**Subject: six-axis heavy payload robot arm for our catalogue**

Our customers build spot-welding and handling cells for car-body plants. They want a floor-standing six-axis robot arm from us that carries 210 kg and reaches 2,606 mm from the first axis to the wrist centre. The load's centre may lie 250 mm beyond the tool face and 200 mm off its axis. We expect to sell 300 a year at a mid-market price, so cost matters, though less than uptime.

The arm must work in every direction round its base, with no dead sector. The forearm should roll 180° and the wrist bend 110°, each way. We need at least 100°/s at the base, 80°/s at the two big arm joints, 110°/s at the first two wrist joints and 200°/s at the tool. It should return to a point within 0.1 mm.

The tool's leads and hoses, a bundle of up to 28 mm, must run inside the wrist. Outside it they snag on the bodywork. Tools fit ISO 9409-1-125-6-M10.

Customers already have floor plates. These take eight M20 anchors on two 356 × 456 mm rectangles, one turned by 90°, and two 12 mm dowels at opposite corners of a 400 mm square. Four M24 levelling screws bear on them at the corners of a 436 mm square. The cranes allow 1,400 kg. Supply is three-phase 380 V from a separate control cabinet, and the air holds weld dust and splashes, so we ask for IP54.

We are machine builders who work with a foundry nearby. Anything longer than our machining centre's travel goes on a gantry machine that only takes light cuts. We can't grind gear teeth, and that work goes out.

Please send us a design with its reasoning.

---

## What 210 kg does to each joint

The load weighs 210 × 9.81 = 2,060 N. With the tool face 335 mm from the wrist centre, the load's centre lies √(585² + 200²) = 618 mm from it. Axes 4 and 5 may therefore each have to hold 2,060 × 0.618 = 1,273 N m, plus about 50 N m for the wrist itself. At the elbow the lever is 1,246 + 618 = 1,864 mm, which gives 3,840 N m before the arm's own weight.

## Links that make up the reach

Axis 2 stands 275 mm ahead of axis 1. The lower arm is 1,085 mm long and the forearm 1,226 mm. The forearm's line runs 220 mm above the elbow, so its hollow axis passes over the elbow's 325 mm reducer. In line, the links give 275 + 1,085 + √(1,226² + 220²) = 2,606 mm.

The lower arm stops 76° forward, however. The level reach is then 275 + 1,085 sin 76° + 1,246 = 2,573 mm. A longer arm would close the gap, but it would load axis 2, which is already short of torque. Axis 2 and the balancer must move 33 mm forward instead, on a longer turret, and motor 1's leads must be laid clear of the balancer's head. The turret's casting has to be worked out anew for this.

## Choices at the main joints

| Question | Alternative | Why it loses | Chosen |
|---|---|---|---|
| Holding up the shoulder | Drive alone | Load 6,010 N m; with the links about 12,600 (estimate) against 6,500 | Spring balancer |
| | Gas cylinder | Loses force as its seals leak | |
| Driving the elbow | Push rod from the shoulder | 174° of travel brings it within 3° of dead centre | Motor and reducer in the elbow |
| Driving the wrist | Motors behind the elbow, nested tubes | More gears to send out for grinding | Two motors in the forearm, toothed belts |
| Stopping axis 1 | Fixed stop, 30 wide, against a 44 post at radius 262 | Loses asin(37/262) = 8° each way | Swinging lever, ±180° |
| Forearm | Ductile iron | At least 7 litres of metal: 31 kg more, 270 N m at the elbow, where 200 is spare | Aluminium A356 |

## A spring that pulls only when needed

Two nested coil springs give about 103 N/mm, with 78,500 MPa as the shear modulus of hot-coiled steel. With the arm upright they pull with 14.5 kN, but the line of pull passes only 12 mm from axis 2, so there is little torque. At 76° forward the rod has drawn out 193 mm. The force is 14.5 + 0.103 × 193 = 34.4 kN on a 198 mm lever, or 6.8 kN m.

The eye's roller bearing is rated at 65 kN static. The 25 mm pin sees 34,400 / (2 × 491) = 35 MPa in shear, but about 330 MPa in bending, which governs. The spring wire reaches about 695 MPa (estimate), so it is peened and preset. The fatigue of both has to be worked out. Near 40° forward the springs pull with 14.5 + 0.103 × 71 = 21.8 kN on a 171 mm lever, or 3,730 N m. Load and links need about 10,300 N m there (estimate), so axis 2 lacks some 70 N m. The springs must be stronger, and the links must be weighed before they are ordered.

## Six drives

All reducers are cycloidal, for low play and high shock torque. No continuous or peak torque in the table is above motor torque × ratio × 0.85, or above the reducer's rating.

| Axis | Needed, N m | Continuous / peak, N m | Motor, total ratio | Speed |
|---|---|---|---|---|
| 1 | none when level | 1,890 / 5,680 | 4.5 kW, 149 | 120°/s |
| 2 | about 6,570 (estimate) | 6,500 / 16,000 | 8.4 kW, 199 | 90°/s |
| 3 | about 5,700 (estimate) | 5,900 / 14,750 | 8.4 kW, 179 | 100°/s |
| 4 | 1,325 | 1,370 / 3,500 | 2.5 kW, 213 | 140°/s |
| 5 | 1,325 | 1,370 / 3,500 | 2.5 kW, 230 | 130°/s |
| 6 | 2,060 × 0.2 = 412 | 613 / 1,550 | 2.5 kW, 93 | 220°/s |

The speeds of axes 1 to 5 follow from the motors. Axis 2, for example, turns its motor at 15 × 199 = 2,985 rpm of 3,000.

Reducer 1 carries the whole arm on its own bearings. The load tips it with about 6,600 N m and the links bring that to some 15,000 (estimate), against 20,000 allowed.

## Hoses through the wrist

Axes 4 and 6 have hollow reducers, each with a liner of 50 mm outside and 45 inside. From the first, a guide conduit leads over the wrist motors to the crotch of the fork, and the hoses cross from there to the second. The tightest place is the mouth of the forearm liner, which the bundle shares with four motor leads. A circle of 31 mm stays free there. The hoses leave through four windows in the tool flange.

The robot's own cables rise through a fixed tube in axis 1. Between their seal in the base and their clamp on the turret 1.07 m lies loose, mostly in a loop, and takes the twist: 180 / 1.07 = 168° per metre.

## Shapes the foundry and our machines can make

| Pieces | Material | Process |
|---|---|---|
| Base, turret, lower arm, elbow housing, wrist body, balancer drum and head, tool flange | Ductile iron | Sand cast, machined |
| Forearm, side covers | A356 | Sand cast, milled |
| Gears and motor pinions | 16MnCr5 | Hobbed, case hardened; flanks ground outside |
| Shafts, trunnion and eye pins | 42CrMo4 | Turned, seats ground where they run |
| Hubs, sleeves, cable tube | C45 | Turned |
| Liners | 100Cr6 | Tube, hardened and ground |
| Lids, plates, brackets, lead guard | S235 | Laser cut, some folded or milled |
| Balancer springs | Spring steel | Hot coiled |
| Gaskets | NBR | Die cut |

At 300 a year, patterns and cores pay off and the links can be closed, hollow shapes. They need draft, even walls and machining stock of 3 mm. The lower arm is too long for the machining centre. Both its reducer seats are cut in one set-up on the gantry machine, in light passes, so their axes stay parallel.

Motors, reducers, bearings, belts, bevel gears, seals and sockets are bought. A spigot centres each reducer, and a relieved pin clocks it without fighting the spigot.

## Building it and getting back in

Reducer 1 goes on the base, then the turret is lowered on and screwed from below through the open base. The lead guard is screwed to the turret's deck. The lower arm arrives with both reducers fitted. Motors 2 and 3 go in last at their joints, because they cover the carrier screws. The elbow, forearm and wrist follow, then the balancer, closed in a press. Four jack screws hold its preload while the eye is pinned.

Belts are reached under the side covers and tensioned by a screw. The encoder battery is changed from outside. Gauge holes or marks give each axis its zero.

## The brief against the arm

| Target | Verdict |
|---|---|
| 210 kg at 250 / 200 mm | Missed, on estimated weights. Near 40° forward axis 2 needs 10,300 − 3,730 = 6,570 N m. Its reducer is rated at 6,500, so the balancer needs stronger springs; the motor holds 40 × 199 × 0.85 = 6,770 N m. Axes 3 to 5 have only about 3% to spare, which proves nothing until their parts are weighed |
| Reach 2,606 mm | Missed by 33 mm on the level |
| Every direction | Met, ±180° |
| Roll 180°, bend 110° | Met, 200° and 125° |
| Speeds | Met, as tabled: 10 to 27% above those asked |
| Return within 0.1 mm | To be tested |
| 28 mm bundle inside | Room for it, 31 mm; its bending at the wrist is to be tested |
| Tool face, floor plate | Met. The base has the plate's eight anchor holes, two dowel holes and four M24 threads. The tool face has the standard's holes and 80 mm pilot. The cage behind it ends 148 mm across, too small for tools that centre on the rim, so the face has a rim turned to 160 mm |
| 1,400 kg | Not shown: 1,270 kg (estimate) without slings, the longer turret and the stronger stops and springs; to be weighed with them |
| 380 V | Met, all six motors are 380 V types |
| IP54 | Gaskets and seals on the drives and the connector box; to be tested |
| Mid-market price | Not costed; due before release |
| Uptime | Open: the lives of reducers, belts, springs and leads have to be worked out |

I accept the first two of these weak spots; the others stay open:

- At full stretch axis 1 starts slowly. The load alone has 210 × 3.19² = 2,140 kg m², so 120°/s takes at least 0.79 s.
- Leads at axis 4 twist by about 340° per metre and must be of a torsion grade.
- Some leads pass close below the balancer's head. They carry 380 V and the head swings, so a fixed steel guard, 3 mm thick, lies between. With the arm 64° back the gap would be only about 3 mm, so it leans back 45° at most, which opens the gap to about 13 mm. The guard has about 4 mm free on either side. Casting tolerances eat into that, so the longer turret must leave more.
- The key of the small bevel gear is short and highly loaded at peak torque: 24 × 2 / 0.011 = 4,360 N on 8 × 2.5 mm, or 218 MPa. Its life under reversing load must be calculated.
- Only axes 1 to 3 have hard stops. A drive's peak torque puts 5,680 / (0.262 × cos 30°) = 25 kN on the post, as the lever stands at 30°. No sum shows yet that the stops hold that. After a crash at speed, buffers, post and lever are renewed. The stops must catch the loaded arm at full speed, and have to be worked out and crash-tested for it: at axis 1 the load alone brings ½ × 2,140 × 2.09² = 4,700 J.

The model that follows lacks three changes, and all hold up its release:

- stronger stops
- stronger balancer springs
- longer turret

design.py (build123d, millimetres) builds the pieces and their assembly, and ends with product, the parts list, where each made piece names the folder of its shop programs. Its other words: bodies: what moves as one, the first standing still; joins: how the copies of a body hold; joints: a tree, each at 0 in the pose drawn; stops: copies that meet at the end of a range; loops: pins that close a linkage; couples: gears, screws, belts and cables; followers: pushed along until they touch; springs: their two ends; cables: drawn only; order: each copy with the way it comes from, and how far; show: about six seconds of the product at work; stands: false if it is held, hung or bolted down; mounted: what a wall, door or bench holds; pushed: stays until it is moved on; yearly: how many are made in a year; spec: the ratings, loads, sizes and flows of such a product; drives: what moves each axis; tools: tool points with their payload; tolerances: datums, sizes and fits that matter, by piece. Part 1 of 6:

FILE: design.py
"""Six-axis heavy payload robot arm with a hollow wrist: 210 kg, reach 2,606 mm."""
import math
from bisect import bisect
from functools import cache
from itertools import accumulate
from typing import NamedTuple

from build123d import *


X, Y, Z = Vector(1, 0, 0), Vector(0, 1, 0), Vector(0, 0, 1)
FOOT = (Align.CENTER, Align.CENTER, Align.MIN)

# ---- Skeleton. The arm points along -x; its motors face -y, the near side.
SHOULDER_X, SHOULDER_Z = -275, 640
ARM_L, ARM_LEAN = 1085, 1  # axis 2 to axis 3; degrees forward of upright
ELBOW_RISE, FOREARM_L, FLANGE_L = 220, 1226, 335
SHOULDER = Vector(SHOULDER_X, 0, SHOULDER_Z)
ELBOW = SHOULDER + (Z * ARM_L).rotate(Axis.Y, -ARM_LEAN)
WRIST = ELBOW + Vector(-FOREARM_L, 0, ELBOW_RISE)
RANGES = {"axis 1": (-180, 180), "axis 2": (-76 + ARM_LEAN, 45 + ARM_LEAN), "axis 3": (-74 - ARM_LEAN, 100 - ARM_LEAN),
          "axis 4": (-200, 200), "axis 5": (-125, 125), "axis 6": (-360, 360)}

# ---- Shop allowances and standard parts
STOCK = 3  # on the machined faces of castings
DRAFT = 2
LEAD_IN = 0.5
SLIP, PRESS = 0.04, 0.02  # on diameter: off a locating spigot, on a pressed seat
RING_PRESS, LINER_PRESS = 0.01, 0.04  # off the seats of a bearing's outer ring and of a liner
ROLLER_PRESS = 0.03  # off the seats of the needle bearing's cup (N6) and of the eye's roller bearing (N7)
BUSH_PRESS, SEAL_PRESS, RUBBER_PRESS = 0.06, 0.25, 0.6  # on diameter: wrapped bushes, shaft seals, rubber bushes
FLOAT = 0.5  # end play of a bearing that only carries
LIP_SQUEEZE = 0.16  # of a shaft seal's section; less on a narrow one
PITCH = {3: 0.5, 4: 0.7, 5: 0.8, 6: 1, 8: 1.25, 10: 1.5, 12: 1.75, 16: 2, 20: 2.5, 24: 3}
CLEAR = {3: 3.4, 4: 4.5, 5: 5.5, 6: 6.6, 8: 9, 10: 11, 12: 13.5, 16: 17.5, 20: 22}
COUNTERBORE = {4: 8, 5: 10, 6: 11, 8: 15, 10: 18, 12: 20, 16: 26}
CAP_HEAD = {3: (5.5, 2.5), 4: (7, 3), 5: (8.5, 4), 6: (10, 5), 8: (13, 6), 10: (16, 8), 12: (18, 10), 16: (24, 14), 20: (30, 17), 24: (36, 19)}  # ISO 4762: head, key
BUTTON_HEAD = {4: (7.6, 2.2, 2.5), 5: (9.5, 2.75, 3), 6: (10.5, 3.3, 4), 8: (14, 4.4, 5)}  # ISO 7380: head, height, key
KEY = {22: (6, 3.5, 2.8), 24: (8, 4, 3.3), 35: (10, 5, 3.3), 70: (8, 3, 2.3)}  # DIN 6885 by shaft: width, depth in shaft, in hub; low form on hollow shafts
O_CORD, O_GROOVE_W, O_GROOVE_H = 3, 4, 2.3
PLUG_M, PLUG_PITCH, PLUG_L = 10, 1, 8  # DIN 906 taper plug, for grease ports
DRAIN_D = 6.6  # drains and vents; they also take the clamp screws on the mill
GASKET_T = 1
NUT_M6, WASHER_M8 = (10, 5.2), (16, 8.4, 1.6)  # ISO 4032: flats, height; ISO 7089: outside, bore, thickness
NOSE = (1, 5)  # the taper on which a tube enters a lip seal: depth, length
ZERO_HOLE = (6, 7)  # at an axis's zero, two such holes lie in one plane and take the pins of the gauge: diameter, depth


class Motor(NamedTuple):
    """AC servo motor. Flange face at z = 0, shaft along +z, sockets toward +x."""
    side: int
    length: int
    flange_t: int
    cap_l: int  # encoder cover
    spigot_d: float
    spigot_h: int
    pcd: int
    screw: int
    shaft_d: int
    shaft_l: int
    socket_h: int
    rating: str
    kg: float


class Reducer(NamedTuple):
    """Cycloidal reducer. The carrier's mounting face is z = 0, and the unit lies above it."""
    length: int
    carrier_d: int
    bore: int
    body_d: int
    body_from: int
    flange_d: int
    flange: tuple  # from, to: the link lies on the second face
    case_bolts: tuple  # count, circle, thread
    carrier_bolts: tuple
    bearing: int  # section of the two main bearings
    ratio: int
    rating: str
    kg: tuple  # case, carrier, input gear, each main bearing, seal


SHAFT_SHOULDER = 4
BIG_MOTOR = Motor(200, 330, 20, 35, 114.3, 4, 230, 12, 35, 70, 48, "8.4 kW, 40 N m, peak 100 N m, up to 3000 rpm", 47)
BASE_MOTOR = Motor(150, 208, 14, 0, 130, 4, 165, 10, 24, 36, 8, "4.5 kW, 15 N m, peak 45 N m, up to 3000 rpm", 19)
SMALL_MOTOR = Motor(100, 238, 12, 38, 95, 3, 115, 8, 22, 36, 14, "2.5 kW, 8 N m, peak 24 N m, up to 5000 rpm", 9)
REDUCER_1 = Reducer(92, 348, 149, 370, 10, 440, (20, 77), (16, 412, 12), (18, 316, 16), 12, 49, "3,100 N m, peak 7,800 N m, tilting 20,000 N m, bore 90", (20.5, 50, 4.9, 1.2, 0.05))
REDUCER_2 = Reducer(160, 250, 53, 284, 10, 325, (62, 90), (20, 303, 12), (16, 166, 16), 18, 199, "6,500 N m, peak 16,000 N m, tilting 14,000 N m", (19, 45.5, 2, 1.9, 0.04))
REDUCER_3 = REDUCER_2._replace(length=148, ratio=179, rating="5,900 N m, peak 14,750 N m, tilting 12,500 N m", kg=(17.7, 42, 1.9, 1.9, 0.04))
REDUCER_4 = Reducer(124, 170, 107, 196, 8, 232, (18, 38), (16, 214, 10), (10, 140, 16), 12, 75, "1,400 N m, peak 3,500 N m, tilting 4,400 N m, bore 58", (7.2, 11.8, 4.4, 0.8, 0.02))
REDUCER_5 = Reducer(62, 160, 43, 190, 4, 226, (20, 38), (12, 208, 8), (12, 96, 10), 12, 115, "1,400 N m, peak 3,500 N m, tilting 2,400 N m", (4.8, 6.7, 0.3, 0.5, 0.02))
REDUCER_6 = Reducer(86, 142, 83, 162, 8, 194, (24, 50), (12, 178, 8), (10, 124, 8), 7, 29, "620 N m, peak 1,550 N m, tilting 1,400 N m, bore 55", (4.4, 4.8, 1.8, 0.17, 0.02))
CASE_6_TAIL = (154, 66)  # behind its O-ring the case of reducer 6 steps in, clear of the flange's counterbores: diameter, from
# One dowel clocks each case and each carrier to its link: diameter, circle, and angle on the link's face
CLOCKING = {"case": {1: (10, 412, -45), 2: (10, 303, 0), 3: (10, 303, 0), 4: (8, 214, 0), 5: (8, 208, 0), 6: (6, 178, 0)},
            "carrier": {1: (12, 316, 170), 2: (12, 216, 0), 3: (12, 216, 0), 4: (10, 140, 0), 5: (6, 104, 0), 6: (6, 124, 0)}}
DIAMOND_LAND, DIAMOND_SHANK = 1 / 6, 0.9  # of a diamond pin's diameter: the width of each land, and the length of its round shank
PILOT_H = 6  # a carrier enters its link by this much
HOLLOW_BORE = 58  # through axes 4 and 6

# ---- Base
BASE_H, BASE_R, BASE_TOP_R, BASE_WALL, BASE_RIM_Z = 205, 252, 222, 28, 165
FOOT_H, FOOT_OUTLINE = 28, [(78, 190), (112, 264, 22), (264, 264, 45), (264, 112, 22), (190, 78)]
RIB_T, RIB_ANGLE, RIB_OUTLINE = 14, 29, [(225, 18), (289, 18), (214, 176), (214, 150)]
ANCHOR_D, ANCHOR_PITCH, JACK_PITCH, DOWEL_PITCH, JACK_LIFT = 22, (356, 456), 436, 400, 8
EARTH_BOSS, BASE_DRAIN = (-264, 78, 50), (226, 112.5, 176)  # x, z, diameter; radius, angle, z
BOX_X, BOX_W, BOX_H, BOX_WALL, TUNNEL_W, TUNNEL_H = (246, 400), 300, 212, 12, 210, 170
WINDOW, WINDOW_Z = (220, 130), 105
PANEL, PANEL_T, PANEL_SCREWS = (272, 182), 6, (248, 158)
SOCKET_L, SOCKET_BACK = 30, 18
# Each socket has a shell of its own size, so that no plug fits another: size, flange, screw pitch, shell, rings of contacts (count, pin), and y, z on the panel
SOCKETS = {"Main power": (36, 64, 49, 57, ((12, 1.6), (12, 3.6)), (-72, -30)), "Wrist power": (32, 57, 44.5, 51, ((12, 1.6), (12, 2.4)), (2, -30)),
           "Tool": (24, 45, 35, 38, ((3, 1.6), (9, 1.6)), (68, -30)), "Encoder": (28, 51, 40, 44, ((1, 1), (6, 1), (12, 1), (18, 1)), (-72, 36))}
AIR_AT, AIR_THREAD, AIR_D = (-22, 18), (16, 1.5), 8  # the gripper's air: place and thread of its union on the panel, tube
BATTERY_AT, BATTERY, BATTERY_PITCH, BATTERY_HOLE = (52, 40), (102, 38, 24), 88, 8  # its box lies on the outside of the panel
BOARD, BOARD_T, BOARD_AT, BOARD_HOLES, STANDOFF_L = (90, 50), 1.6, (42, 34), (80, 40), 10
FLOOR_PLATE_D, FLOOR_PLATE_T, FLOOR_PCD, FLOOR_PILOT, BASE_THROAT = 398, 8, 376, 10, 352
SOLE_COVER_D, SOLE_COVER_T, SOLE_COVER_Z, SOLE_PCD = 472, 3, 9, 458  # closes the base from below
TUBE_1_D, TUBE_1_BORE, TUBE_1_TOP, TUBE_1_FLANGE, TUBE_1_PCD = 80, 72, 360, 120, 102
# Each cable of axis 1: diameter, x and y in the tube, and y in the clamp on the turret
TUBE_1_CABLES = {"motor 1": (12, -16, -14, None), "encoder 1": (7, -21, 2, None), "motor 2": (14, 2, -21, -45), "encoder 2": (7, 17, -12, -30), "motor 3": (14, 20, 5, 7),
                 "motors 4-6": (18, 0, 0, -13), "encoders 3-6": (9, -15, 15, 23), "tool": (9, 11, 19, 47), "air": (AIR_D, -2, 21, 35)}
SLACK_LOOP, SLACK_Z, SLACK_R = [(0, 0), (-150, 0), (-150, 150), (90, 150), (175, 0)], 70, 72  # the harness lies loose in the base: corners, height, bends
RING_NOTCH, RING_SEAT = (58, 192), 46  # width and inner radius of the notches in reducer 1; their floor, below the carrier
STOP_X, STOP_Z, STOP_SIZE, STOP_FLOOR, STOP_SCREWS, STOP_DOWELS = 344, 215, ((-54, 24), 130, 50), 30, (6, 46), (-34, 25, 16)
LEVER_L, LEVER_W, LEVER_T, LEVER_SWING, LEVER_PIN = 118, 30, 12, 30, 16  # from either flank the post turns it, up to a friction of 0.8
LEVER_PLAY, LEVER_FLANK = 0.5, LEVER_SWING - 0.5  # room round the lever's root; the flanks lean in to meet it at their mouths
POST_R, POST_D, POST_Z, POST_SPIGOT, POST_SCREW_Z = 262, 44, (238, 300), (36, 29), 282

# ---- Turret
CARRIER_Z = BASE_H + REDUCER_1.flange[1]
TURRET_Z, TURRET_R, DECK_Z, KEEL_Z, TURRET_WALL, TURRET_EDGE_R = CARRIER_Z - 5, 222, 347, 283, 20, 14
# The turret is one bowl. Each level: z, x of the nose, y of the near wall at the bow and at each station, and the same of the far wall
BOWL_STATIONS, BOW_SHARE, NOSE_Y = (-150, 20, 150, 270, 430), 0.4, 15
BOWL = [(270, -226, -128, -184, -226, -200, -116, 0, 140, 192, 268, 280, 254, 180),
        (305, -266, -168, -236, -260, -236, -148, -26, 165, 230, 294, 304, 282, 220),
        (345, -304, -192, -262, -274, -250, -170, -50, 182, 252, 308, 316, 300, 250),
        (395, -354, -200, -270, -277, -253, -176, -68, 196, 266, 317, 325, 315, 278),
        (450, -404, -184, -228, -270, -242, -160, -78, 205, 272, 322, 330, 325, 300),
        (505, -452, -138, -102, -214, -202, -126, -82, 210, 274, 324, 332, 331, 314),
        (560, -497, -106, -81, -112, -140, -98, -84, 214, 274, 324, 333, 334, 322),
        (630, -545, -90, -80, -81, -96, -91, -85, 216, 274, 324, 333, 335, 328),
        (720, -575, -82, -80, -80, -85, -88, -85, 216, 274, 324, 333, 335, 330),
        (830, -580, -80, -80, -80, -82, -86, -85, 216, 274, 324, 333, 335, 330)]
# Its edge from the side: the bow from the shoulder ring down, the stern up to the ears, the ears' backs, and the dip at motor 1
BOW, BOW_FROM = [(-446, 548), (-401, 470), (-346, 403), (-294, 350), (-232, 303), (-160, KEEL_Z)], 174
STERN = [(249, KEEL_Z, 16), (282, 408, 200), (314, 468, 120)]
EAR_R, EAR_ARC, EAR_BACK = 70, (-35, 123), [(150, 562), (66, 496)]
DIP, DIP_TO, FAR_RIM = [(5, 444), (-66, 422), (-136, 430), (-157, 480)], -30, (-110, 386)
SADDLE = (174, 186)  # in the stern, under the balancer: half width, depth
KEEL_POCKET, KEEL_RIB = [(-90, 250), (232, 250), (232, 331, 6), (-56, 331, 16), (-90, 302, 16)], [(-5, 284, 3), (5, 284, 3), (9, 334), (-9, 334)]
DRAINS = [(21, -232), (205, 255), (-40, 255)]
DECK_CLAMP_AT, DECK_CLAMP, DECK_CLAMP_PITCH, DECK_CLAMP_RISE = Vector(155, 24, DECK_Z), (20, 114, 47, 8), 130, 34  # size: x, y, z, foot
LEAD_GUARD_AT, LEAD_GUARD, LEAD_GUARD_HOLES = Vector(0, 80, DECK_Z), (85, 146, 24, 40), [(20, 14), (65, 14)]  # between the leads and the balancer's head: width, slope, foot, degrees
FORK_PAD_X, FORK_PAD_Z, FORK_PAD_W, FORK_PAD_FACES = 110, (289, 329), 24, {-1: -272, 1: 322}
GEAR_1 = dict(module=3, teeth=88)
PINION_1 = dict(module=3, teeth=29)
MOTOR_1_ANGLE, MOTOR_1_Z = 250, 336
MOTOR_1_AT = (X * GEAR_1["module"] * (GEAR_1["teeth"] + PINION_1["teeth"]) / 2).rotate(Axis.Z, MOTOR_1_ANGLE) + Z * MOTOR_1_Z
WELL, WELL_R, WELL_FOOT = 174, 18, 320  # the room in which motor 1 stands
GEAR_1_Z, GEAR_1_PCD, GEAR_ROOM = (290, 314), 132, (284, 318)
BEARING_1, SEAL_1 = (110, 140, 16), (80, 100, 10)  # 6822, whose outer ring slides into the turret
RING_2_R, RING_2_Y, RECESS_R, SKIRT_R = 180, (-78, 36), 160, 166
MOTOR_2_Y, CARRIER_2_Y = -62, -22
GUSSET_T, GUSSET = 24, [(-204, 330), (-204, 700), (-145, 761), (194, 345), (194, 330)]
GUSSET_WINDOW = (76, 70, 490)  # for the leads of motor 1: width, height, z
TRUNNION, TRUNNION_GAP, BOSS_R, BOSS_L = Vector(328, 120, 600), 170, 62, 52  # y
EAR_SLOT = (200, 378, 96, 52)  # x, z, length, height
NOSE_R, NOSE_TOP = 32, 372
STOP_2_Y, STOP_2_R, LEDGE_Y = 53, 180, 69
REAR_LEDGE, REAR_LEDGE_Y = [(-30, 0), (20, 0), (20, 26), (-112, 100)], (12, 70)  # outward from its buffer, and below it

# ---- Lower arm: origin on axis 2, z toward axis 3
HUB_R, HEAD_R, ARM_WALL, ARM_EDGE_R, ARM_PARTING = 166, 166, 18, 26, 195
ARM_FRONT = [(-166, 960), (-177, 810), (-205, 660), (-240, 510), (-263, 360), (-262, 210), (-228, 65), (-186, -35)]
ARM_REAR = [(166, 965), (138, 862), (98, 760), (62, 610), (51, 460), (53, 310), (76, 210), (172, 104)]
ARM_FACE_2 = CARRIER_2_Y + REDUCER_2.flange[1]
ARM_FACE_3 = 142
ARM_NEAR, ARM_FAR, ARM_CRANK = (72, 146), (272, 312), (270, 800)  # y at shoulder and elbow, and where it changes
ARM_BELLY = (-125, 30, 150)  # toward the belly the near face falls away, so that the folded forearm turns past it: from this x, degrees, blend
LUG, LUG_R, FORK_W, FORK_CHEEK = Vector(200, TRUNNION.Y, -5), 48, 44, 35
FORK_FLOOR, FORK_THROAT = 152, [(192, 125), (136, 92, 14), (134, 64, 60), (152, 8, 100)]  # the eye's tail swings into the throat
HUB_FLOOR_Y, HEAD_FLOOR_Y = 160, 222
HUB_DISH = [(-250, 48), (-60, 62), (60, 46), (126, 10), (138, -45), (138, -220), (-250, -220)]
HEAD_DISH_R, HEAD_DISH_TIP = 140, (-12, -150, 50)
ARM_PADS, ARM_PAD = [(-75, 172), (-30, 818)], (112, 52)
HUB_CLAMPS, HEAD_CLAMPS = [(-20, -22), (-20, 6)], [(-12, ARM_L - 108), (-12, ARM_L - 80)]
ARM_STOPS, ARM_STOP, ARM_STOP_Y = (87, 121), (54, 171, 240), 40  # angles from +x; width, inner and outer radius
ELBOW_STOP, ELBOW_BUFFER_Y = (-76, -29, ARM_L - 226, ARM_L - 164, 101), 118  # x, x, z, z, y
# The stops of axes 1 to 3 hold a drive's peak torque. The controller brakes before them; after a crash at speed, buffers, post and lever are renewed.
BUFFER_D, BUFFER_H, BUFFER_M, BUFFER_STUD = 32, 18, 8, 14
PIN_D, PIN_CAP = 25, (78, 8, 60)  # cap: diameter, thickness, screw circle

# ---- Balancer: origin between the trunnions, z toward the lower arm
DRUM_R, DRUM_BORE_R, DRUM_Z, DRUM_END_T, DRUM_PORT = 150, 139, (-212, 296), 14, 120
DRUM_FLANGE_R, DRUM_FLANGE_Z, DRUM_PCD, DRUM_BOSS = 159, (228, 260), 298, (45, 166)
DRUM_LID = (170, 3, 148)  # diameter, thickness, screw circle
HEAD_Z, HEAD_WALL, GUIDE_D, GUIDE_Z = 336, 22, 76, 165
HEAD_EDGE_R = 12
HEAD_VENT_PCD, SPRING_SPIGOT = 126, (156, 8)
DRUM_JACK_PCD, DRUM_JACK, JACK_GAP = 210, (12, 20), 2  # with the eye pin out, the piston rests on four jack screws, which also bring the eye to the pin; a locking patch keeps each where it is left
ROD_D, ROD_BUSH, TRUNNION_BUSH = 40, (40, 44, 40), (40, 44, 20)
TRUNNION_D, TRUNNION_CAP = 50, (116, 10, 96)
PISTON_Z, PISTON_T, PISTON_D, PISTON_STEP, PISTON_HUB, PISTON_SINK = -189, 16, 270, (209, 159, 8), (70, 12), (33, 14)
# Together the springs give 107 N/mm: 15 kN with the arm upright, 36 kN and 7,100 N m at full reach, where the wire sees 720 MPa and 42 stay free between the coils.
OUTER_SPRING = dict(wire=28, outer=268, active_coils=7, free_length=630)
INNER_SPRING = dict(wire=22, outer=206, active_coils=9, free_length=615)
EYE_R, EYE_W, EYE_L, EYE_CHAMFER = 42, 38, 62, 2
EYE_TAIL = [(6, -41), (EYE_L, -32, 10), (EYE_L, 78, 6), (30, 55, 100), (-13, 39)]  # from the pin toward the drum, and up
EYE_BEARING, EYE_RACE = (PIN_D, 47, 30), 36  # SL04 5005
EYE_M, EYE_PITCH, EYE_THREAD, EYE_STUD = 24, 2, 24, 60  # a stud draws the eye against the rod's end
LUG_AT = SHOULDER + LUG.rotate(Axis.Y, -ARM_LEAN)
EYE_Z = (LUG_AT - TRUNNION).length
ROD_Z = (PISTON_Z + PISTON_T + 2 * PISTON_STEP[2], round(EYE_Z - EYE_L, 2))

# ---- Elbow housing: origin on axis 3
NOSE_X, SEAM_GAP, ELBOW_WALL, MOTOR_4_X = -585, 2, 12, -246
# x, y0, y1, z0, z1, fullness above and below, widest line
ELBOW_ROWS = [(NOSE_X - STOCK, -135, 135, 85, 355, 2, 2, 220), (-480, -135, 135, 84, 356, 2, 2, 220), (-400, -135, 135, 77, 357, 2, 2.1, 220),
              (-300, -135, 135, 48, 359, 2, 2.2, 220), (-250, -134, 134, 21, 359, 2, 2.2, 220), (-205, -131, 133, -2, 358, 2, 2.2, 220),
              (-165, -127, 132, -26, 356, 2, 2.2, 220), (-126, -122, 131, -44, 354, 2, 2.2, 220)]
ELBOW_TOP = [(MOTOR_4_X + STOCK, 400), (MOTOR_4_X + STOCK, 268), (-125, 238), (-100, 238), (-100, 400)]
ELBOW_SCOOP, SCOOP_SLOPE = [(-290, 70), (-110, 31), (-110, -200), (-290, -200)], (-200, -264)  # under the barrel; x of its front wall on the cheek and outside the barrel
RING_3_R, RING_3_Y, SKIRT_STEP_Y, SKIRT_3 = 166, (12, 137), 96, (164.5, 171, 166)  # the skirt: radii, and the angle at which it ends in front
# The cheek round motor 3, from the side: its throat from the barrel down to the ring, and from the ring up over the point that is the elbow's stop
THROAT, RING_3_ARC, CHEEK_EDGE_R = [(-274, 44), (-240, 17), (-208, -8), (-181, -46), (-157, -86)], (242, 354), 10
CREST = [(168, 6, 60), (177, 27, 11), (129, 130, 150), (92, 180, 100), (66, 205, 30), (-16, 206), (-22, 238, 14), (-140, 238), (-140, 108), (-166, 70), (-274, 70)]
CREST_Y, CHEEK_TAPER = (62, 124), (-176, 40)  # toward the barrel the cheek thins: from this x, down to this y
RELIEF, RELIEF_TOP = [(-170, 108), (88, 118), (112, 170), (150, 260)], [(-170, 164), (84, 164), (100, 190), (130, 260)]  # over motor 3: its edge on the cheek's face and on its floor
BROW_AT, BROW_R, BROW_T, BROW_Y = (-104, 140), 21, 10, 18  # the hood at the relief's front end
CARRIER_3_Y = ARM_FACE_3 - REDUCER_3.flange[1]
BRACKET_HOLES, BRACKET_T = [(x, z) for x in (-82, -48) for z in (184, 224)], 3
BRACKET, SHELF_X, SHELF_Z, SHELF_W = [(-96, 175, 6), (-24, 175, 6), (-10, 208), (76, 208, 10)], (-4, 76), 288, 32
SHELF_RISE = [(-4, 250), (-96, 250, 6)]
ELBOW_PADS, TOP_PADS, ELBOW_PAD, PAD_Y = (-359, -278), (-420, -345), (38, 82), 143
FILLER_AT, FILLER_Y, VENT_4 = (-318, 122), 124, (46, -40)  # vent plugs in the bulkhead: y, and z from axis 4
JUNCTION, JUNCTION_AT = (52, 122, 44), Vector(-154, -134, 166)
JUNCTION_WINDOW = (36, 40, 185)  # behind the box, for the leads of the wrist motors: width, height, z
GEAR_4 = dict(module=2, teeth=71)
PINION_4, PINION_4_ROOM = dict(module=2, teeth=25), 60
MOTOR_4_AT = Vector(MOTOR_4_X, 0, ELBOW_RISE + GEAR_4["module"] * (GEAR_4["teeth"] + PINION_4["teeth"]) / 2)
CARRIER_4_X = NOSE_X - SEAM_GAP - 5
BULKHEAD_X, GEAR_4_X, GEAR_4_PCD = -276, (-304, -280), 96
SHAFT_4_D, SHAFT_4_BORE, SHAFT_4_FLANGE, SOCKET_4 = 70, 55, (112, 12), (118, 162)  # socket in the reducer's input: floor and mouth
BEARING_4, SEAL_4 = (70, 90, 10), (70, 90, 10)  # 6814
LINER_D, LINER_WALL, LINER_STOP = 50, 2.5, (46.5, 2)  # both liners, and the shoulder that each is pressed against: bore, length
LINER_BEARING, LINER_LIP = (50, 58, 25), (50, 58, 4)  # HK5025 and its seal, between liner and hollow shaft
LINER_FLANGE, LINER_SPIGOT, ROOT_HOLE = (168, 10, 84), (70, 30), 102  # flange: diameter, thickness, hub; spigot in the carrier: diameter, depth
LINER_CABLES = {5: [(9, 6, -14), (7, -15, -7)], 6: [(9, -6, -14), (7, 15, -7)]}  # power and encoder lead of each wrist motor: diameter, y, z
GLAND_D, GLAND_L, GLAND_SQUEEZE = 72, 20, 3  # the seats of the two gland inserts
MARK = (22, 4, 1.5)  # zero marks: length, width, depth

# ---- Forearm and wrist: origin at the wrist centre
ROOT_X, ROOT_WALL, CROTCH_X, FOREARM_WALL = FOREARM_L + NOSE_X - SEAM_GAP, 28, 222, 9
LID_WALL = 17  # behind the hatch and the port lid, so that their threads stay blind
CHEEK_Y, FORK_Y, CHEEK_R, CARRIER_5_Y = 142, 118, 103, 116
CHEEK_FLAT = 32  # degrees of each nose that are flat, to stand on while the root is milled
FOREARM_ROWS = [(-110, -165, 165, -108, 108, 6, 6, 0), (30, -165, 165, -118, 118, 6, 6, 0), (165, -165, 165, -129, 129, 6, 6, 0),
                (300, -165, 165, -135, 135, 6, 6, 0), (450, -165, 165, -137, 137, 6, 6, 0), (520, -161, 161, -137, 137, 5, 5, 0),
                (575, -150, 150, -136, 136, 3.3, 3.3, 0), (615, -138, 138, -135, 135, 2.25, 2.25, 0), (ROOT_X + STOCK, -135, 135, -135, 135, 2, 2, 0)]
COVER_FRONT_R, COVER_END_X, COVER_EDGE = 99, 564, [(38, 107), (165, 116), (294, 121), (414, 122), (500, 112), (548, 76)]
COVER_RISE, COVER_WALL = [(0, 0), (22, 1.5), (39, 6), (48, 15), (52, 30)], 4.5  # height, set-in of the outline
COVER_SCREWS = [(x, side * z) for x, z in ((-68, 59), (38, 98), (165, 107), (294, 112), (414, 113), (541, 66)) for side in (1, -1)]
COVER_SEAT, COVER_NOTCH, COVER_BOSS, COVER_PARTING = 18, 12, 19, -0.5
HATCH_X, HATCH_W, HATCH_Z, HATCH_T, HATCH_RIM = (268, 546), 190, -128, 4, 24
PORT_D, PORT_LID, PORT_STRETCH = 172, (208, 3, 190), 24  # in the fork's crotch, drawn out along z
GUIDE_HOSE, GUIDE_RISE, GUIDE_X, GUIDE_BEND = 36, (12, 70), (560, 480), 70  # takes the gripper's leads over the motors: z and x where it climbs
BELT_PITCH, BELT_W, BELT_TEETH, PULLEY_TEETH = 8, 20, {5: 110, 6: 140}, (22, 44)  # HTD 8M
BELT_BACK, BELT_LAND, BELT_TOOTH = 1.5, 0.7, [(1.3, 2.9), (2.3, 0)]
PULLEY_HUB, PULLEY_FACE, PULLEY_FLANGE = 8, 22, 1.5
MOTOR_PLATE, MOTOR_PLATE_T, MOTOR_PLATE_SCREWS, MOTOR_WINDOW = (116, 190), 10, (70, 166), (114, 126, -7)
TENSIONER, TENSIONER_GAP, TENSIONER_PITCH = (16, 44, 12), 8, 28  # a block whose screw pushes the motor plate
SHAFT_BEARING, BEARING_5 = (25, 47, 12), (100, 125, 13)  # 6005, 6820
SEAL_5, SEAL_5_AT = (25, 47, 7), {5: 145, 6: 141.5}  # keeps the grease from the belts; its outer face from the wrist centre
HUB_5, HUB_5_SCREWS, HUB_5_DOWEL = (56, 120, 156, 8, 139), 16, 6  # pilot, body, flange, its thickness, screw circle
SLEEVE_6_D, SLEEVE_6_PCD = 70, 84
BEARING_SEATS, COLLAR, CIRCLIP = {5: (122,), 6: (62, 118)}, (30, 4), (47, 49.5, 1.75, 1.85)  # along the shafts from the wrist centre; DIN 472: bore, groove, thickness, groove width
RETAINER = (150, 119, 4, 138)  # outside, inside, thickness, screw circle
BEVEL_MODULE, BEVEL_TEETH, BEVEL_FACE, BEVEL_SHIM = 2.5, (25, 40), 15, 0.5  # the shim is chosen to set the backlash
WRIST_R, WRIST_ROOM_R, WRIST_NEAR_Y, WRIST_FLARE_Y, WRIST_RING = 100, 80, -112, 38, (109, -148, -108)
CARRIER_6_X, SEAL_6, LINER_BUSH = -128, (50, 72, 8), (50, 55, 10)
LINER_HUB, LINER_HUB_SPIGOT = (92, 8, 77), (62, 18)  # holds the wrist liner: diameter, thickness, screw circle
CUP_R, CAGE_R, CUP_X, CAGE_X = 107, (80, 73), (-150, -192), -226
CAGE_WINDOW, CAGE_WALL, TOOL_FACE_T = (-264, 70, 68, 16), 15, 28  # x, length, width, corner
TOOL_PCD, TOOL_PILOT, TOOL_RIM, TOOL_RIM_L, TOOL_DOWEL = 125, 80, 160, 10, 10  # ISO 9409-1-125-6-M10
END_WASHER = (32, 3)

# ---- Harness
CONDUIT_D, CONDUIT_WALL, SADDLE_W, SADDLE_T, SADDLE_PITCH, SADDLE_RISE = 40, 1.5, 16, 2, 64, 25
STRAP, STRAP_HOLES, STRAP_CLAMPS, STRAP_TILT = [(-38, -42, 6), (38, -42, 6), (38, 4), (112, 4, 6), (112, 26, 6), (38, 26), (38, 42, 6), (-38, 42, 6)], (-30, 0), (-15, 15), 11
STRAP_AT, STRAP_T, STRAP_FACES, STRAP_PAD = (10, 392), 8, {-1: -281, 1: 326}, (84, 44)  # x, z; y of the pads under the straps
CONDUIT_X, CONDUIT_MOUTHS, CONDUIT_BEND = 222, {-1: -176, 1: 286}, (55, 250)  # where the conduits pass the ears, y of their inner ends, and their tight and easy bends
CONDUIT_SAG, CONDUIT_LEVEL = 125, (-140, 430)  # the near one leaves the line of its strap at these x, and runs on at this z


# ======================================================================== ways of drawing
def facing(at, way, x_dir=None):
    """The plane at a point whose normal is way."""
    return Plane(origin=at, x_dir=x_dir or (Y if abs(way.X) > 0.9 else X - way * way.X), z_dir=way)


def side_plane(y):
    """x and z as they are, at this y."""
    return Plane.XZ.offset(-y)


def bolt_circle(at, way, count, pcd, start=0, x_dir=None):
    plane = facing(at, way, x_dir)
    return [plane.from_local_coords((X * pcd / 2).rotate(Axis.Z, start + 360 * k / count)) for k in range(count)]


def corners(at, way, w, h):
    return [facing(at, way).from_local_coords((i * w / 2, j * h / 2)) for i in (-1, 1) for j in (-1, 1)]


def outline(points):
    """A polygon; a third number rounds that corner, or bevels it if it is negative."""
    with BuildSketch() as sketch:
        Polygon(*[p[:2] for p in points], align=None)
        for u, v, r in [p for p in points if len(p) > 2]:
            (fillet if r > 0 else chamfer)(sketch.vertices().sort_by_distance((u, v, 0))[0], abs(r))
    return sketch.sketch


def broken(profile, size=LEAD_IN):
    """An (r, z) profile, counter-clockwise, with a lead-in on each square outside corner."""
    out = []
    for a, b, c in zip(profile[-1:] + profile[:-1], profile, profile[1:] + profile[:1]):
        p, q = (Vector(*b) - Vector(*a)).normalized(), (Vector(*c) - Vector(*b)).normalized()
        outside = p.cross(q).Z > 0.99 and b[0] > 0
        out += [(b[0] - p.X * size, b[1] - p.Y * size), (b[0] + q.X * size, b[1] + q.Y * size)] if outside else [b]
    return out


def stepped(outside, inside):
    """The profile of a turned piece from its steps (diameter, z from, z to), outside and inside."""
    edge = lambda steps: [(d / 2, z) for d, z0, z1 in steps for z in (z0, z1)]
    return broken(edge(outside) + edge(inside or [(0, outside[0][1], outside[-1][2])])[::-1])


def spin(profile, plane=Plane.XY, mode=Mode.ADD):
    """Revolves an (r, z) profile about the plane's normal."""
    revolve(Plane(plane.origin, plane.x_dir, -plane.y_dir) * outline(profile), Axis(plane.origin, plane.z_dir), mode=mode)


def slab(sketch, y0, y1, mode=Mode.ADD):
    """Extrudes an (x, z) sketch from y0 to y1."""
    extrude(side_plane(y0) * sketch, y1 - y0, dir=Y, mode=mode)


def web(sketch, y0, y1, r, mode=Mode.ADD):
    """A cast wall from an (x, z) sketch, both its rims rounded."""
    with BuildPart(mode=Mode.PRIVATE) as wall:
        slab(sketch, y0, y1)
        fillet(wall.faces().filter_by(Axis.Y).edges(), r)
    add(wall.part, mode=mode)


def boss(points, way, d, high, mode=Mode.ADD):
    with Locations(*[facing(p, way).location for p in points]):
        Cylinder(d / 2, high, align=FOOT, mode=mode)


def block(x, y, z, r=0, mode=Mode.ADD, upright=0):
    """A box between two values on each axis, its edges rounded; the upright ones may have a radius of their own."""
    with BuildPart(mode=Mode.PRIVATE) as box:
        with Locations((min(x), min(y), min(z))):
            Box(abs(x[1] - x[0]), abs(y[1] - y[0]), abs(z[1] - z[0]), align=Align.MIN)
        if upright:
            fillet(box.edges().filter_by(Axis.Z), upright)
        if r:
            fillet(box.faces().filter_by(Axis.Z).edges() if upright else box.edges(), r)
    add(box.part, mode=mode)


def lug(face, w, h, deep):
    """A cast lug behind its working face."""
    with BuildPart(mode=Mode.PRIVATE) as box:
        Box(w, h, deep, align=(Align.CENTER, Align.CENTER, Align.MAX))
        fillet(box.edges(), 3)
    add(face.location * box.part)


def seams(where=None):
    return [edge for edge in edges(Select.NEW) if where is None or where(edge @ 0.5)]


def blend(r, where=None):
    """Rounds the seams that the last feature left, or those of them that lie where it says."""
    fillet(seams(where), r)


def oval_pad(at, way, size, deep):
    """A drafted oval pad whose face lies at the point."""
    wires = [facing(at - way * h, way) * Wire.make_ellipse(size[0] / 2 + h / 8, size[1] / 2 + h / 8) for h in (deep, 0)]
    with BuildPart(mode=Mode.PRIVATE) as pad:
        add(Solid.make_loft(wires))
        fillet(pad.faces().sort_by(Axis((0, 0, 0), way))[-1].edges(), 2)
    add(pad.part)


def section(x, y0, y1, z0, z1, above, below, mid):
    """A cross-section at x, widest at height mid. Fullness 2 is an ellipse, 6 is nearly square."""
    y, half, edges = (y0 + y1) / 2, (y1 - y0) / 2, []
    for high, power in ((z1 - mid, above), (z0 - mid, below)):
        turns = [k * math.pi / 400 for k in range(401)]
        fine = [Vector(x, y + half * math.copysign(abs(math.cos(t)) ** (2 / power), math.cos(t)), mid + high * (math.sin(t) ** (2 / power) if 0 < k < 400 else 0)) for k, t in enumerate(turns)]
        run = [0, *accumulate((b - a).length for a, b in zip(fine, fine[1:]))]
        spots = [(bisect(run, s := run[-1] * k / 12) - 1, s) for k in range(1, 12)]
        points = [fine[0], *(fine[i] + (fine[i + 1] - fine[i]) * ((s - run[i]) / (run[i + 1] - run[i])) for i, s in spots), fine[-1]]
        ways = [Z * math.copysign(run[-1] / 12, way * high) for way in (1, -1)]
        edges.append(Edge.make_spline(points, ways, parameters=list(range(13)), scale=False))
    return Wire(edges)


def eased(rows, count):
    """So many evenly spaced rows between the given ones, without overshoot, each with its slopes."""
    steps = [b[0] - a[0] for a, b in zip(rows, rows[1:])]
    rates = [[(v - u) / h for u, v in zip(a, b)] for a, b, h in zip(rows, rows[1:], steps)]
    slopes = [rates[0], *([2 * p * q / (p + q) if p * q > 0 else 0 for p, q in zip(a, b)] for a, b in zip(rates, rates[1:])), rates[-1]]
    for i in range(count):
        x = rows[0][0] + i * sum(steps) / (count - 1)
        k = min(bisect([r[0] for r in rows], x), len(steps)) - 1
        t, h = (x - rows[k][0]) / steps[k], steps[k]
        yield ([(1 + 2 * t) * (1 - t) ** 2 * a + t * (1 - t) ** 2 * h * p + t * t * (3 - 2 * t) * b + t * t * (t - 1) * h * q
                for a, b, p, q in zip(rows[k], rows[k + 1], slopes[k], slopes[k + 1])], [(1 - t) * p + t * q for p, q in zip(slopes[k], slopes[k + 1])])


def flowing(rows, wall=0, count=16):
    """A smooth body along x through rows of sections; with wall, the room inside it."""
    wires = []
    for row, slope in eased(rows, count):
        for j in range(1, 5):
            row[j] += wall * math.hypot(1, slope[j]) * (1 if j % 2 else -1)
        wires.append(section(*row))
    return Solid.make_loft(wires)


def on_circle(centre, r, angle):
    """A point of a side view, on a circle round an axis that runs along y."""
    return Vector(centre.X, centre.Z) + (X * r).rotate(Axis.Z, angle)


def heading(angle):
    """The way in which a circle runs at this angle, counter-clockwise."""
    return Y.rotate(Axis.Z, angle)


# ======================================================================== machined features
class Seat(NamedTuple):
    """A round seat: at is the middle of its floor. Inside cored there is nothing to cut."""
    name: str
    way: Vector
    at: Vector
    d: float
    high: float
    cored: float = 0
    fit: float = 0  # a bore that locates: the height of its mouth, which has a lead-in


class Flat(NamedTuple):
    """A flat face or slot, w by h with corners of radius r: at is its middle."""
    name: str
    way: Vector
    at: Vector
    w: float
    h: float
    high: float = STOCK + 1
    r: float = 10


class Collar(NamedTuple):
    """A shoulder round a spigot of diameter d: at is the middle of the shoulder's plane."""
    name: str
    way: Vector
    at: Vector
    d: float
    high: float
    outer: float


class Groove(NamedTuple):
    """A groove in a face for an O-ring of this bore."""
    name: str
    way: Vector
    at: Vector
    bore: float


class Holes(NamedTuple):
    """Holes whose mouths lie at the points. kind: plain (through), tap, tap through, ream (through), dowel or spot (flat floor)."""
    name: str
    way: Vector
    points: list
    kind: str
    d: float
    depth: float
    over: float = 0.5  # metal or air above the mouth that the tool passes
    pitch: float = 0

    @property
    def lead(self):
        return self.pitch or PITCH[self.d]

    @property
    def drill(self):
        if self.kind.startswith("tap"):
            return round(self.d - self.lead + 0.01, 1)
        return self.d - (0.3 if self.d <= 13 else 0.5) if self.kind in ("ream", "dowel") else self.d

    @property
    def drilled(self):
        """Depth of the drill's full diameter."""
        return self.depth + (3 * self.lead if self.kind == "tap" else 2 if self.kind == "dowel" else 0)


def machine(features):
    """Cuts the features from the piece that is being built."""
    cutters = []
    for f in features:
        with BuildPart(mode=Mode.PRIVATE) as cut:
            if isinstance(f, Flat):
                with BuildSketch():
                    SlotOverall(max(f.w, f.h), 2 * f.r, rotation=90 * (f.h > f.w)) if min(f.w, f.h) == 2 * f.r else RectangleRounded(f.w, f.h, f.r)
                extrude(amount=f.high)
            elif isinstance(f, Groove):
                r = (f.bore + O_CORD - O_GROOVE_W) / 2
                spin([(r, -O_GROOVE_H), (r + O_GROOVE_W, -O_GROOVE_H), (r + O_GROOVE_W, 0.5), (r, 0.5)])
            elif isinstance(f, Collar):
                spin([(f.d / 2, 0), (f.outer / 2, 0), (f.outer / 2, f.high), (f.d / 2, f.high)])
            elif isinstance(f, Seat):
                r = f.d / 2
                wall = [(r, f.fit - LEAD_IN), (r + LEAD_IN + 0.2, f.fit + 0.2), (0, f.fit + 0.2)] if f.fit else [(r, f.high), (0, f.high)]
                spin([(0, 0), (r, 0), *wall])
            else:
                r, core = f.d / 2, f.drill / 2
                floor = f.depth if f.kind == "tap" else f.drilled  # a thread is drawn to its full depth, without the drill's run-out
                point = [(core, -f.depth), *[(core, -floor)] * (floor > f.depth), (0, -floor - core * math.tan(math.radians(20)))]
                spin([(0, f.over), (r, f.over), (r, -f.depth), *(point if f.kind in ("tap", "dowel") else [(0, -f.depth)])][::-1])
        cutters.append([facing(p, f.way).location * cut.part.solid() for p in (f.points if isinstance(f, Holes) else [f.at])])
    for copies in cutters:
        add(copies, mode=Mode.SUBTRACT, clean=False)


def screw_holes(name, way, seats, m, grip, sunk=0):
    """Clearance holes under screw heads that bear at the points, with counterbores if they are sunk."""
    holes = [Holes(name, way, seats, "plain", CLEAR[m], grip + 1, sunk + 0.5)]
    return holes + [Holes(name + ", counterbores", way, [p + way * sunk for p in seats], "spot", COUNTERBORE[m], sunk)] if sunk else holes


def ring_groove(d, z, side=1):
    """Cuts a groove for an O-ring round a spigot of diameter d; side -1: in a bore."""
    radii = sorted((d / 2 - side * O_GROOVE_H, d / 2 + side * 0.5))
    spin([(radii[i], z + j * O_GROOVE_W / 2) for i, j in ((0, -1), (1, -1), (1, 1), (0, 1))], mode=Mode.SUBTRACT)


def plug_holes(name, way, points, wall, over=0.5):
    return Holes(name, way, points, "tap through", PLUG_M, wall, over, PLUG_PITCH)


def spigot(d):
    """The size of a spigot that locates in a bore of d; large ones have more play."""
    return d - (SLIP if d <= 100 else round(d / 1500, 2))


def motor_bolts(motor, at, way):
    return bolt_circle(at, way, 4, motor.pcd, 45)


def case_bolts(reducer, at, way):
    return bolt_circle(at, way, *reducer.case_bolts[:2], 180 / reducer.case_bolts[0])


def carrier_bolts(reducer, at, way):
    return bolt_circle(at, way, *reducer.carrier_bolts[:2], 180 / reducer.carrier_bolts[0])


def dowel_hole(part, n, at, way, x_dir=None):
    """The hole in a link for the dowel that clocks the case or carrier of reducer n."""
    d, pcd, angle = CLOCKING[part][n]
    return Holes(f"{part} {n} dowel", way, bolt_circle(at, way, 1, pcd, angle, x_dir), "dowel", d, d)


def zero_hole(at, way):
    return Holes("zero hole", way, [at], "dowel", *ZERO_HOLE, 3)


def on_side(points, y):
    return [Vector(x, y, z) for x, z in points]


# ======================================================================== base
PANEL_AT = Vector(BOX_X[1], 0, WINDOW_Z)
PANEL_BOLTS = corners(PANEL_AT, X, *PANEL_SCREWS) + [PANEL_AT + Z * side * PANEL_SCREWS[1] / 2 for side in (1, -1)]
JACKS = corners(Z * FOOT_H, Z, JACK_PITCH, JACK_PITCH)
ANCHORS = corners(Z * FOOT_H, Z, *ANCHOR_PITCH) + corners(Z * FOOT_H, Z, *ANCHOR_PITCH[::-1])
STOP_AT = Vector(STOP_X, 0, STOP_Z)
STOP_BOLTS = [STOP_AT + Vector(STOP_SCREWS[0], side * STOP_SCREWS[1], 0) for side in (1, -1)]
STOP_PINS = [STOP_AT + Vector(STOP_DOWELS[0], side * STOP_DOWELS[1], 0) for side in (1, -1)]
FLOOR_BOLTS = bolt_circle(Z * BASE_RIM_Z, -Z, 8, FLOOR_PCD)
SOLE_BOLTS = bolt_circle(Z * SOLE_COVER_Z, -Z, 8, SOLE_PCD, 22.5)
GLAND_AT = Vector(BOX_X[0] + BOX_WALL + 3, 0, SLACK_Z)  # in the back wall of the box, which it seals
EARTH_BOSS_AT = Vector(EARTH_BOSS[0], 0, EARTH_BOSS[1])
DRAIN_WAY = X.rotate(Axis.Z, BASE_DRAIN[1])
DRAIN_AT = DRAIN_WAY * BASE_DRAIN[0] + Z * BASE_DRAIN[2]

@cache
def base_skin():
    with BuildPart() as skin:
        spin([(0, -STOCK), (BASE_R, -STOCK), (BASE_TOP_R, BASE_H + STOCK), (0, BASE_H + STOCK)])
        with BuildPart(mode=Mode.PRIVATE) as foot:
            extrude(Plane.XY.offset(-STOCK) * outline(FOOT_OUTLINE[::-1]), FOOT_H + STOCK + 2, dir=Z, taper=DRAFT)
            fillet([e for e in foot.edges().group_by(Axis.Z)[-1] if (e @ 0.5).length > BASE_TOP_R], 4)
        add([Rot(0, 0, turn) * foot.part for turn in (0, 90, 180, 270)])
        blend(8, lambda p: p.Z > 0)
        with BuildPart(mode=Mode.PRIVATE) as rib:
            extrude(Plane.XZ * outline(RIB_OUTLINE), RIB_T / 2, both=True)
            fillet(rib.edges().sort_by(SortBy.LENGTH)[-2:], RIB_T / 2 - 1)
        turns = [quarter + side * RIB_ANGLE for quarter in (0, 90, 180, 270) for side in (1, -1)]
        add([Rot(0, 0, turn) * rib.part for turn in turns if abs(turn) != RIB_ANGLE])  # the box stands in place of the two rear ribs
        chamfer(seams(), 1.5)  # the roots of ribs and boss are bevelled, not rounded
        spin([(0, -40), (EARTH_BOSS[2] / 2 + 2, -40), (EARTH_BOSS[2] / 2, 0, -2.5), (0, 0)], facing(EARTH_BOSS_AT, -X))
        chamfer(seams(), 3)
        for x, w, h in ((BOX_X, BOX_W, BOX_H), ((150, BOX_X[0] + 40), TUNNEL_W, TUNNEL_H)):
            with BuildPart(mode=Mode.PRIVATE) as box:
                with BuildSketch(Plane.XY.offset(-STOCK)):
                    with Locations((sum(x) / 2, 0)):
                        RectangleRounded(x[1] - x[0], w, 12)
                extrude(amount=h + STOCK, taper=1)
                fillet(box.edges().group_by(Axis.Z)[-1], 8)
            add(box.part)
            blend(2.5, lambda p: p.Z > 0)
        extrude(facing(PANEL_AT, X) * outline([(i * PANEL[0] / 2, j * PANEL[1] / 2, 10) for i, j in ((-1, -1), (1, -1), (1, 1), (-1, 1))]), -BOX_WALL - 8)
        block((STOP_X + STOP_SIZE[0][0] - 6, STOP_X + STOP_SIZE[0][1] + 6), (-70, 70), (BOX_H - 4, STOP_Z + STOCK))
    return skin.part


@cache
def base_casting():
    lean = (BASE_R - BASE_TOP_R) / BASE_H
    with BuildPart() as casting:
        add(base_skin())
        rim, step, seat = BASE_RIM_Z - STOCK, BASE_RIM_Z - FLOOR_PILOT, FLOOR_PLATE_D / 2 - STOCK
        spin([(0, -10), (BASE_R - BASE_WALL + 1, -10), (BASE_R - BASE_WALL - lean * step, step), (seat, step), (seat, rim),
              (BASE_THROAT / 2, rim), (BASE_THROAT / 2, BASE_H + 10), (0, BASE_H + 10)], mode=Mode.SUBTRACT)
        boss([GLAND_AT + X], -X, GLAND_D, GLAND_L + 2, Mode.SUBTRACT)
        block((150, GLAND_AT.X - GLAND_L), (BOX_WALL - TUNNEL_W / 2, TUNNEL_W / 2 - BOX_WALL), (FOOT_H - 4, TUNNEL_H - BOX_WALL - 4), 0, Mode.SUBTRACT, 8)
        block((BOX_X[0] + BOX_WALL + 3, BOX_X[1] - 20), (BOX_WALL + 3 - BOX_W / 2, BOX_W / 2 - BOX_WALL - 3), (BOX_WALL, BOX_H - BOX_WALL - 3), 0, Mode.SUBTRACT, 8)
        with BuildSketch(Plane.YZ.shift_origin((0, 0, WINDOW_Z)).offset(BOX_X[1])):
            RectangleRounded(*WINDOW, 8)
        extrude(amount=40, both=True, mode=Mode.SUBTRACT)
        boss(STOP_BOLTS, -Z, 32, 40)
        boss(STOP_PINS, -Z, 32, 26)
    return casting.part


BASE_CUTS = [
    Flat("sole", -Z, Vector(70, 0, 0), 730, 600, r=25),
    Seat("sole cover seat", -Z, Z * SOLE_COVER_Z, SOLE_COVER_D + 2, SOLE_COVER_Z + 0.5, 2 * (BASE_R - BASE_WALL) - 6),
    Holes("sole cover threads", -Z, SOLE_BOLTS, "tap", 5, 10),
    Seat("floor plate seat", -Z, Z * BASE_RIM_Z, FLOOR_PLATE_D, FLOOR_PILOT + 1, BASE_THROAT, fit=FLOOR_PILOT),
    Holes("floor plate threads", -Z, FLOOR_BOLTS, "tap", 8, 13),
    Holes("dowel holes", -Z, [Vector(side, side, 0) * DOWEL_PITCH / 2 for side in (1, -1)], "dowel", 12, 18),
    Seat("ring face", Z, Z * BASE_H, 2 * BASE_TOP_R + 10, STOCK + 1, BASE_THROAT),
    Seat("reducer spigot", Z, Z * (BASE_H - 18), REDUCER_1.body_d, 18, BASE_THROAT, fit=18),
    Groove("ring groove", Z, Z * BASE_H, 380),
    Holes("ring threads", Z, case_bolts(REDUCER_1, Z * BASE_H, Z), "tap", 12, 22),
    dowel_hole("case", 1, Z * BASE_H, Z),
    Flat("stop pad", Z, STOP_AT + X * sum(STOP_SIZE[0]) / 2, 110, 170),
    Holes("stop threads", Z, STOP_BOLTS, "tap", 16, 26),
    Holes("stop dowel", Z, STOP_PINS, "dowel", STOP_DOWELS[2], STOP_DOWELS[2]),
    Holes("anchor seats", Z, [p + Z * 2 for p in ANCHORS], "spot", 40, 2),
    Holes("levelling seats", Z, [p + Z * 2 for p in JACKS], "spot", 38, JACK_LIFT),
    Holes("anchor holes", Z, ANCHORS, "plain", ANCHOR_D, FOOT_H + 1, 2.5),
    Holes("levelling threads", Z, JACKS, "tap through", 24, FOOT_H + 1, 2.5),
    Holes("panel threads", X, PANEL_BOLTS, "tap", 6, 12),
    Holes("earth thread", -X, [EARTH_BOSS_AT], "tap", 8, 14),  # for the bonding strap of the cell
    plug_holes("grease drain", DRAIN_WAY, [DRAIN_AT], BASE_DRAIN[0] - BASE_THROAT / 2 + 1, 3),
]


def make_base():
    with BuildPart() as base:
        add(base_casting())
        machine(BASE_CUTS)
    return base.part


# ======================================================================== turret
MOTOR_2_AT, CARRIER_2_AT = SHOULDER + Y * MOTOR_2_Y, SHOULDER + Y * CARRIER_2_Y
TURRET_BOLTS = bolt_circle(Z * CARRIER_Z, Z, *REDUCER_1.carrier_bolts[:2], MOTOR_1_ANGLE)[2:-1]  # none under the pinion
POST_AT = Vector(-POST_R, 0, POST_Z[1])
EAR_FACES = {side: TRUNNION + Y * side * (TRUNNION_GAP + BOSS_L - STOCK) for side in (1, -1)}
STRAP_PLANES = {side: facing(Vector(STRAP_AT[0], y, STRAP_AT[1]), Y * side, X.rotate(Axis.Y, STRAP_TILT)) for side, y in STRAP_FACES.items()}
STRAP_BOLTS = {side: [plane.from_local_coords((u, 0)) for u in STRAP_HOLES] for side, plane in STRAP_PLANES.items()}
FORK_PAD_BOLTS = {side: on_side([(i * FORK_PAD_X, z) for i in (-1, 1) for z in FORK_PAD_Z], y) for side, y in FORK_PAD_FACES.items()}
MOTOR_1_BOLTS = motor_bolts(BASE_MOTOR, MOTOR_1_AT, Z)
TURRET_PLUG = Vector(100, 60, DECK_Z)
TO_MOTOR_1 = X.rotate(Axis.Z, MOTOR_1_ANGLE)
DECK_CLAMP_BOLTS = [DECK_CLAMP_AT + Y * side * DECK_CLAMP_PITCH / 2 for side in (1, -1)]
LEAD_GUARD_BOLTS = [LEAD_GUARD_AT + Vector(*p) for p in LEAD_GUARD_HOLES]


def turret_stop(angle, turn):
    """Where a buffer stands so that the arm's stop at this angle meets it just past the turn: its foot, and the way it points."""
    out = X.rotate(Axis.Y, -angle - ARM_LEAN + turn)
    way = out.cross(Y) * math.copysign(1, turn)
    return SHOULDER + Y * STOP_2_Y + out * STOP_2_R - way * (ARM_STOP[0] / 2 + BUFFER_H + 2), way


TURRET_STOPS = [turret_stop(ARM_STOPS[0], RANGES["axis 2"][1]), turret_stop(ARM_STOPS[1], RANGES["axis 2"][0])]


def bowl(wall=0, count=17, spots=32):
    """The turret's skin before its edge is cut; with wall, the room inside it."""
    levels = []
    for (z, nose, *y), _ in eased(BOWL, count):
        x = (nose + BOW_SHARE * (BOWL_STATIONS[0] - nose), *BOWL_STATIONS)
        line = Edge.make_spline([Vector(*p, z) for p in (*[*zip(x, y[:len(x)])][::-1], (nose, NOSE_Y), *zip(x, y[len(x):]))])
        levels.append([(line @ (k / spots), (line % (k / spots)).cross(Z)) for k in range(spots + 1)])
    wires = []
    for below, level, above in zip(levels[:1] + levels, levels, levels[1:] + levels[-1:]):
        points = [p + inward * wall * math.hypot(1, (b - a).dot(inward) / (b - a).Z) for (p, inward), (a, _), (b, _) in zip(level, below, above)]
        wires.append(Wire([Edge.make_spline(points, parameters=list(range(spots + 1))), Edge.make_line(points[-1], points[0])]))
    return Solid.make_loft(wires)


def bow_line():
    return Edge.make_spline([on_circle(SHOULDER, RING_2_R, BOW_FROM), *[Vector(p) for p in BOW]], [heading(BOW_FROM), X])


def turret_outline(near):
    """The near side carries the shoulder ring; the far side stays low, under the arm."""
    with BuildSketch() as sketch:
        with BuildLine():
            bow, (rear, top) = bow_line(), [on_circle(TRUNNION, EAR_R, a) for a in EAR_ARC]
            add(bow)
            FilletPolyline(bow @ 1, *[p[:2] for p in STERN], rear - heading(EAR_ARC[0]) * 30, rear, radius=[p[2] for p in STERN] + [300])
            ThreePointArc(rear, on_circle(TRUNNION, EAR_R, sum(EAR_ARC) / 2), top)
            back = Spline(top, *EAR_BACK, tangents=[heading(EAR_ARC[1]), heading(EAR_ARC[1] + 8)])
            if near:
                dip = Spline(back @ 1, *DIP, on_circle(SHOULDER, RING_2_R, DIP_TO), tangents=[back % 1, heading(DIP_TO)])
                ThreePointArc(dip @ 1, on_circle(SHOULDER, RING_2_R, 90), bow @ 0)
            else:
                Spline(back @ 1, FAR_RIM, tangents=[back % 1, -X])
                Polyline(FAR_RIM, (SHOULDER_X, FAR_RIM[1]), bow @ 0)
        make_face()
        if not near:
            with Locations((SHOULDER_X, FAR_RIM[1])):
                Rectangle(2 * RING_2_R, 2 * RING_2_R, align=(Align.MAX, Align.MIN), mode=Mode.SUBTRACT)
            fillet(sketch.vertices().sort_by(Axis.X)[0], 16)
    return sketch.sketch
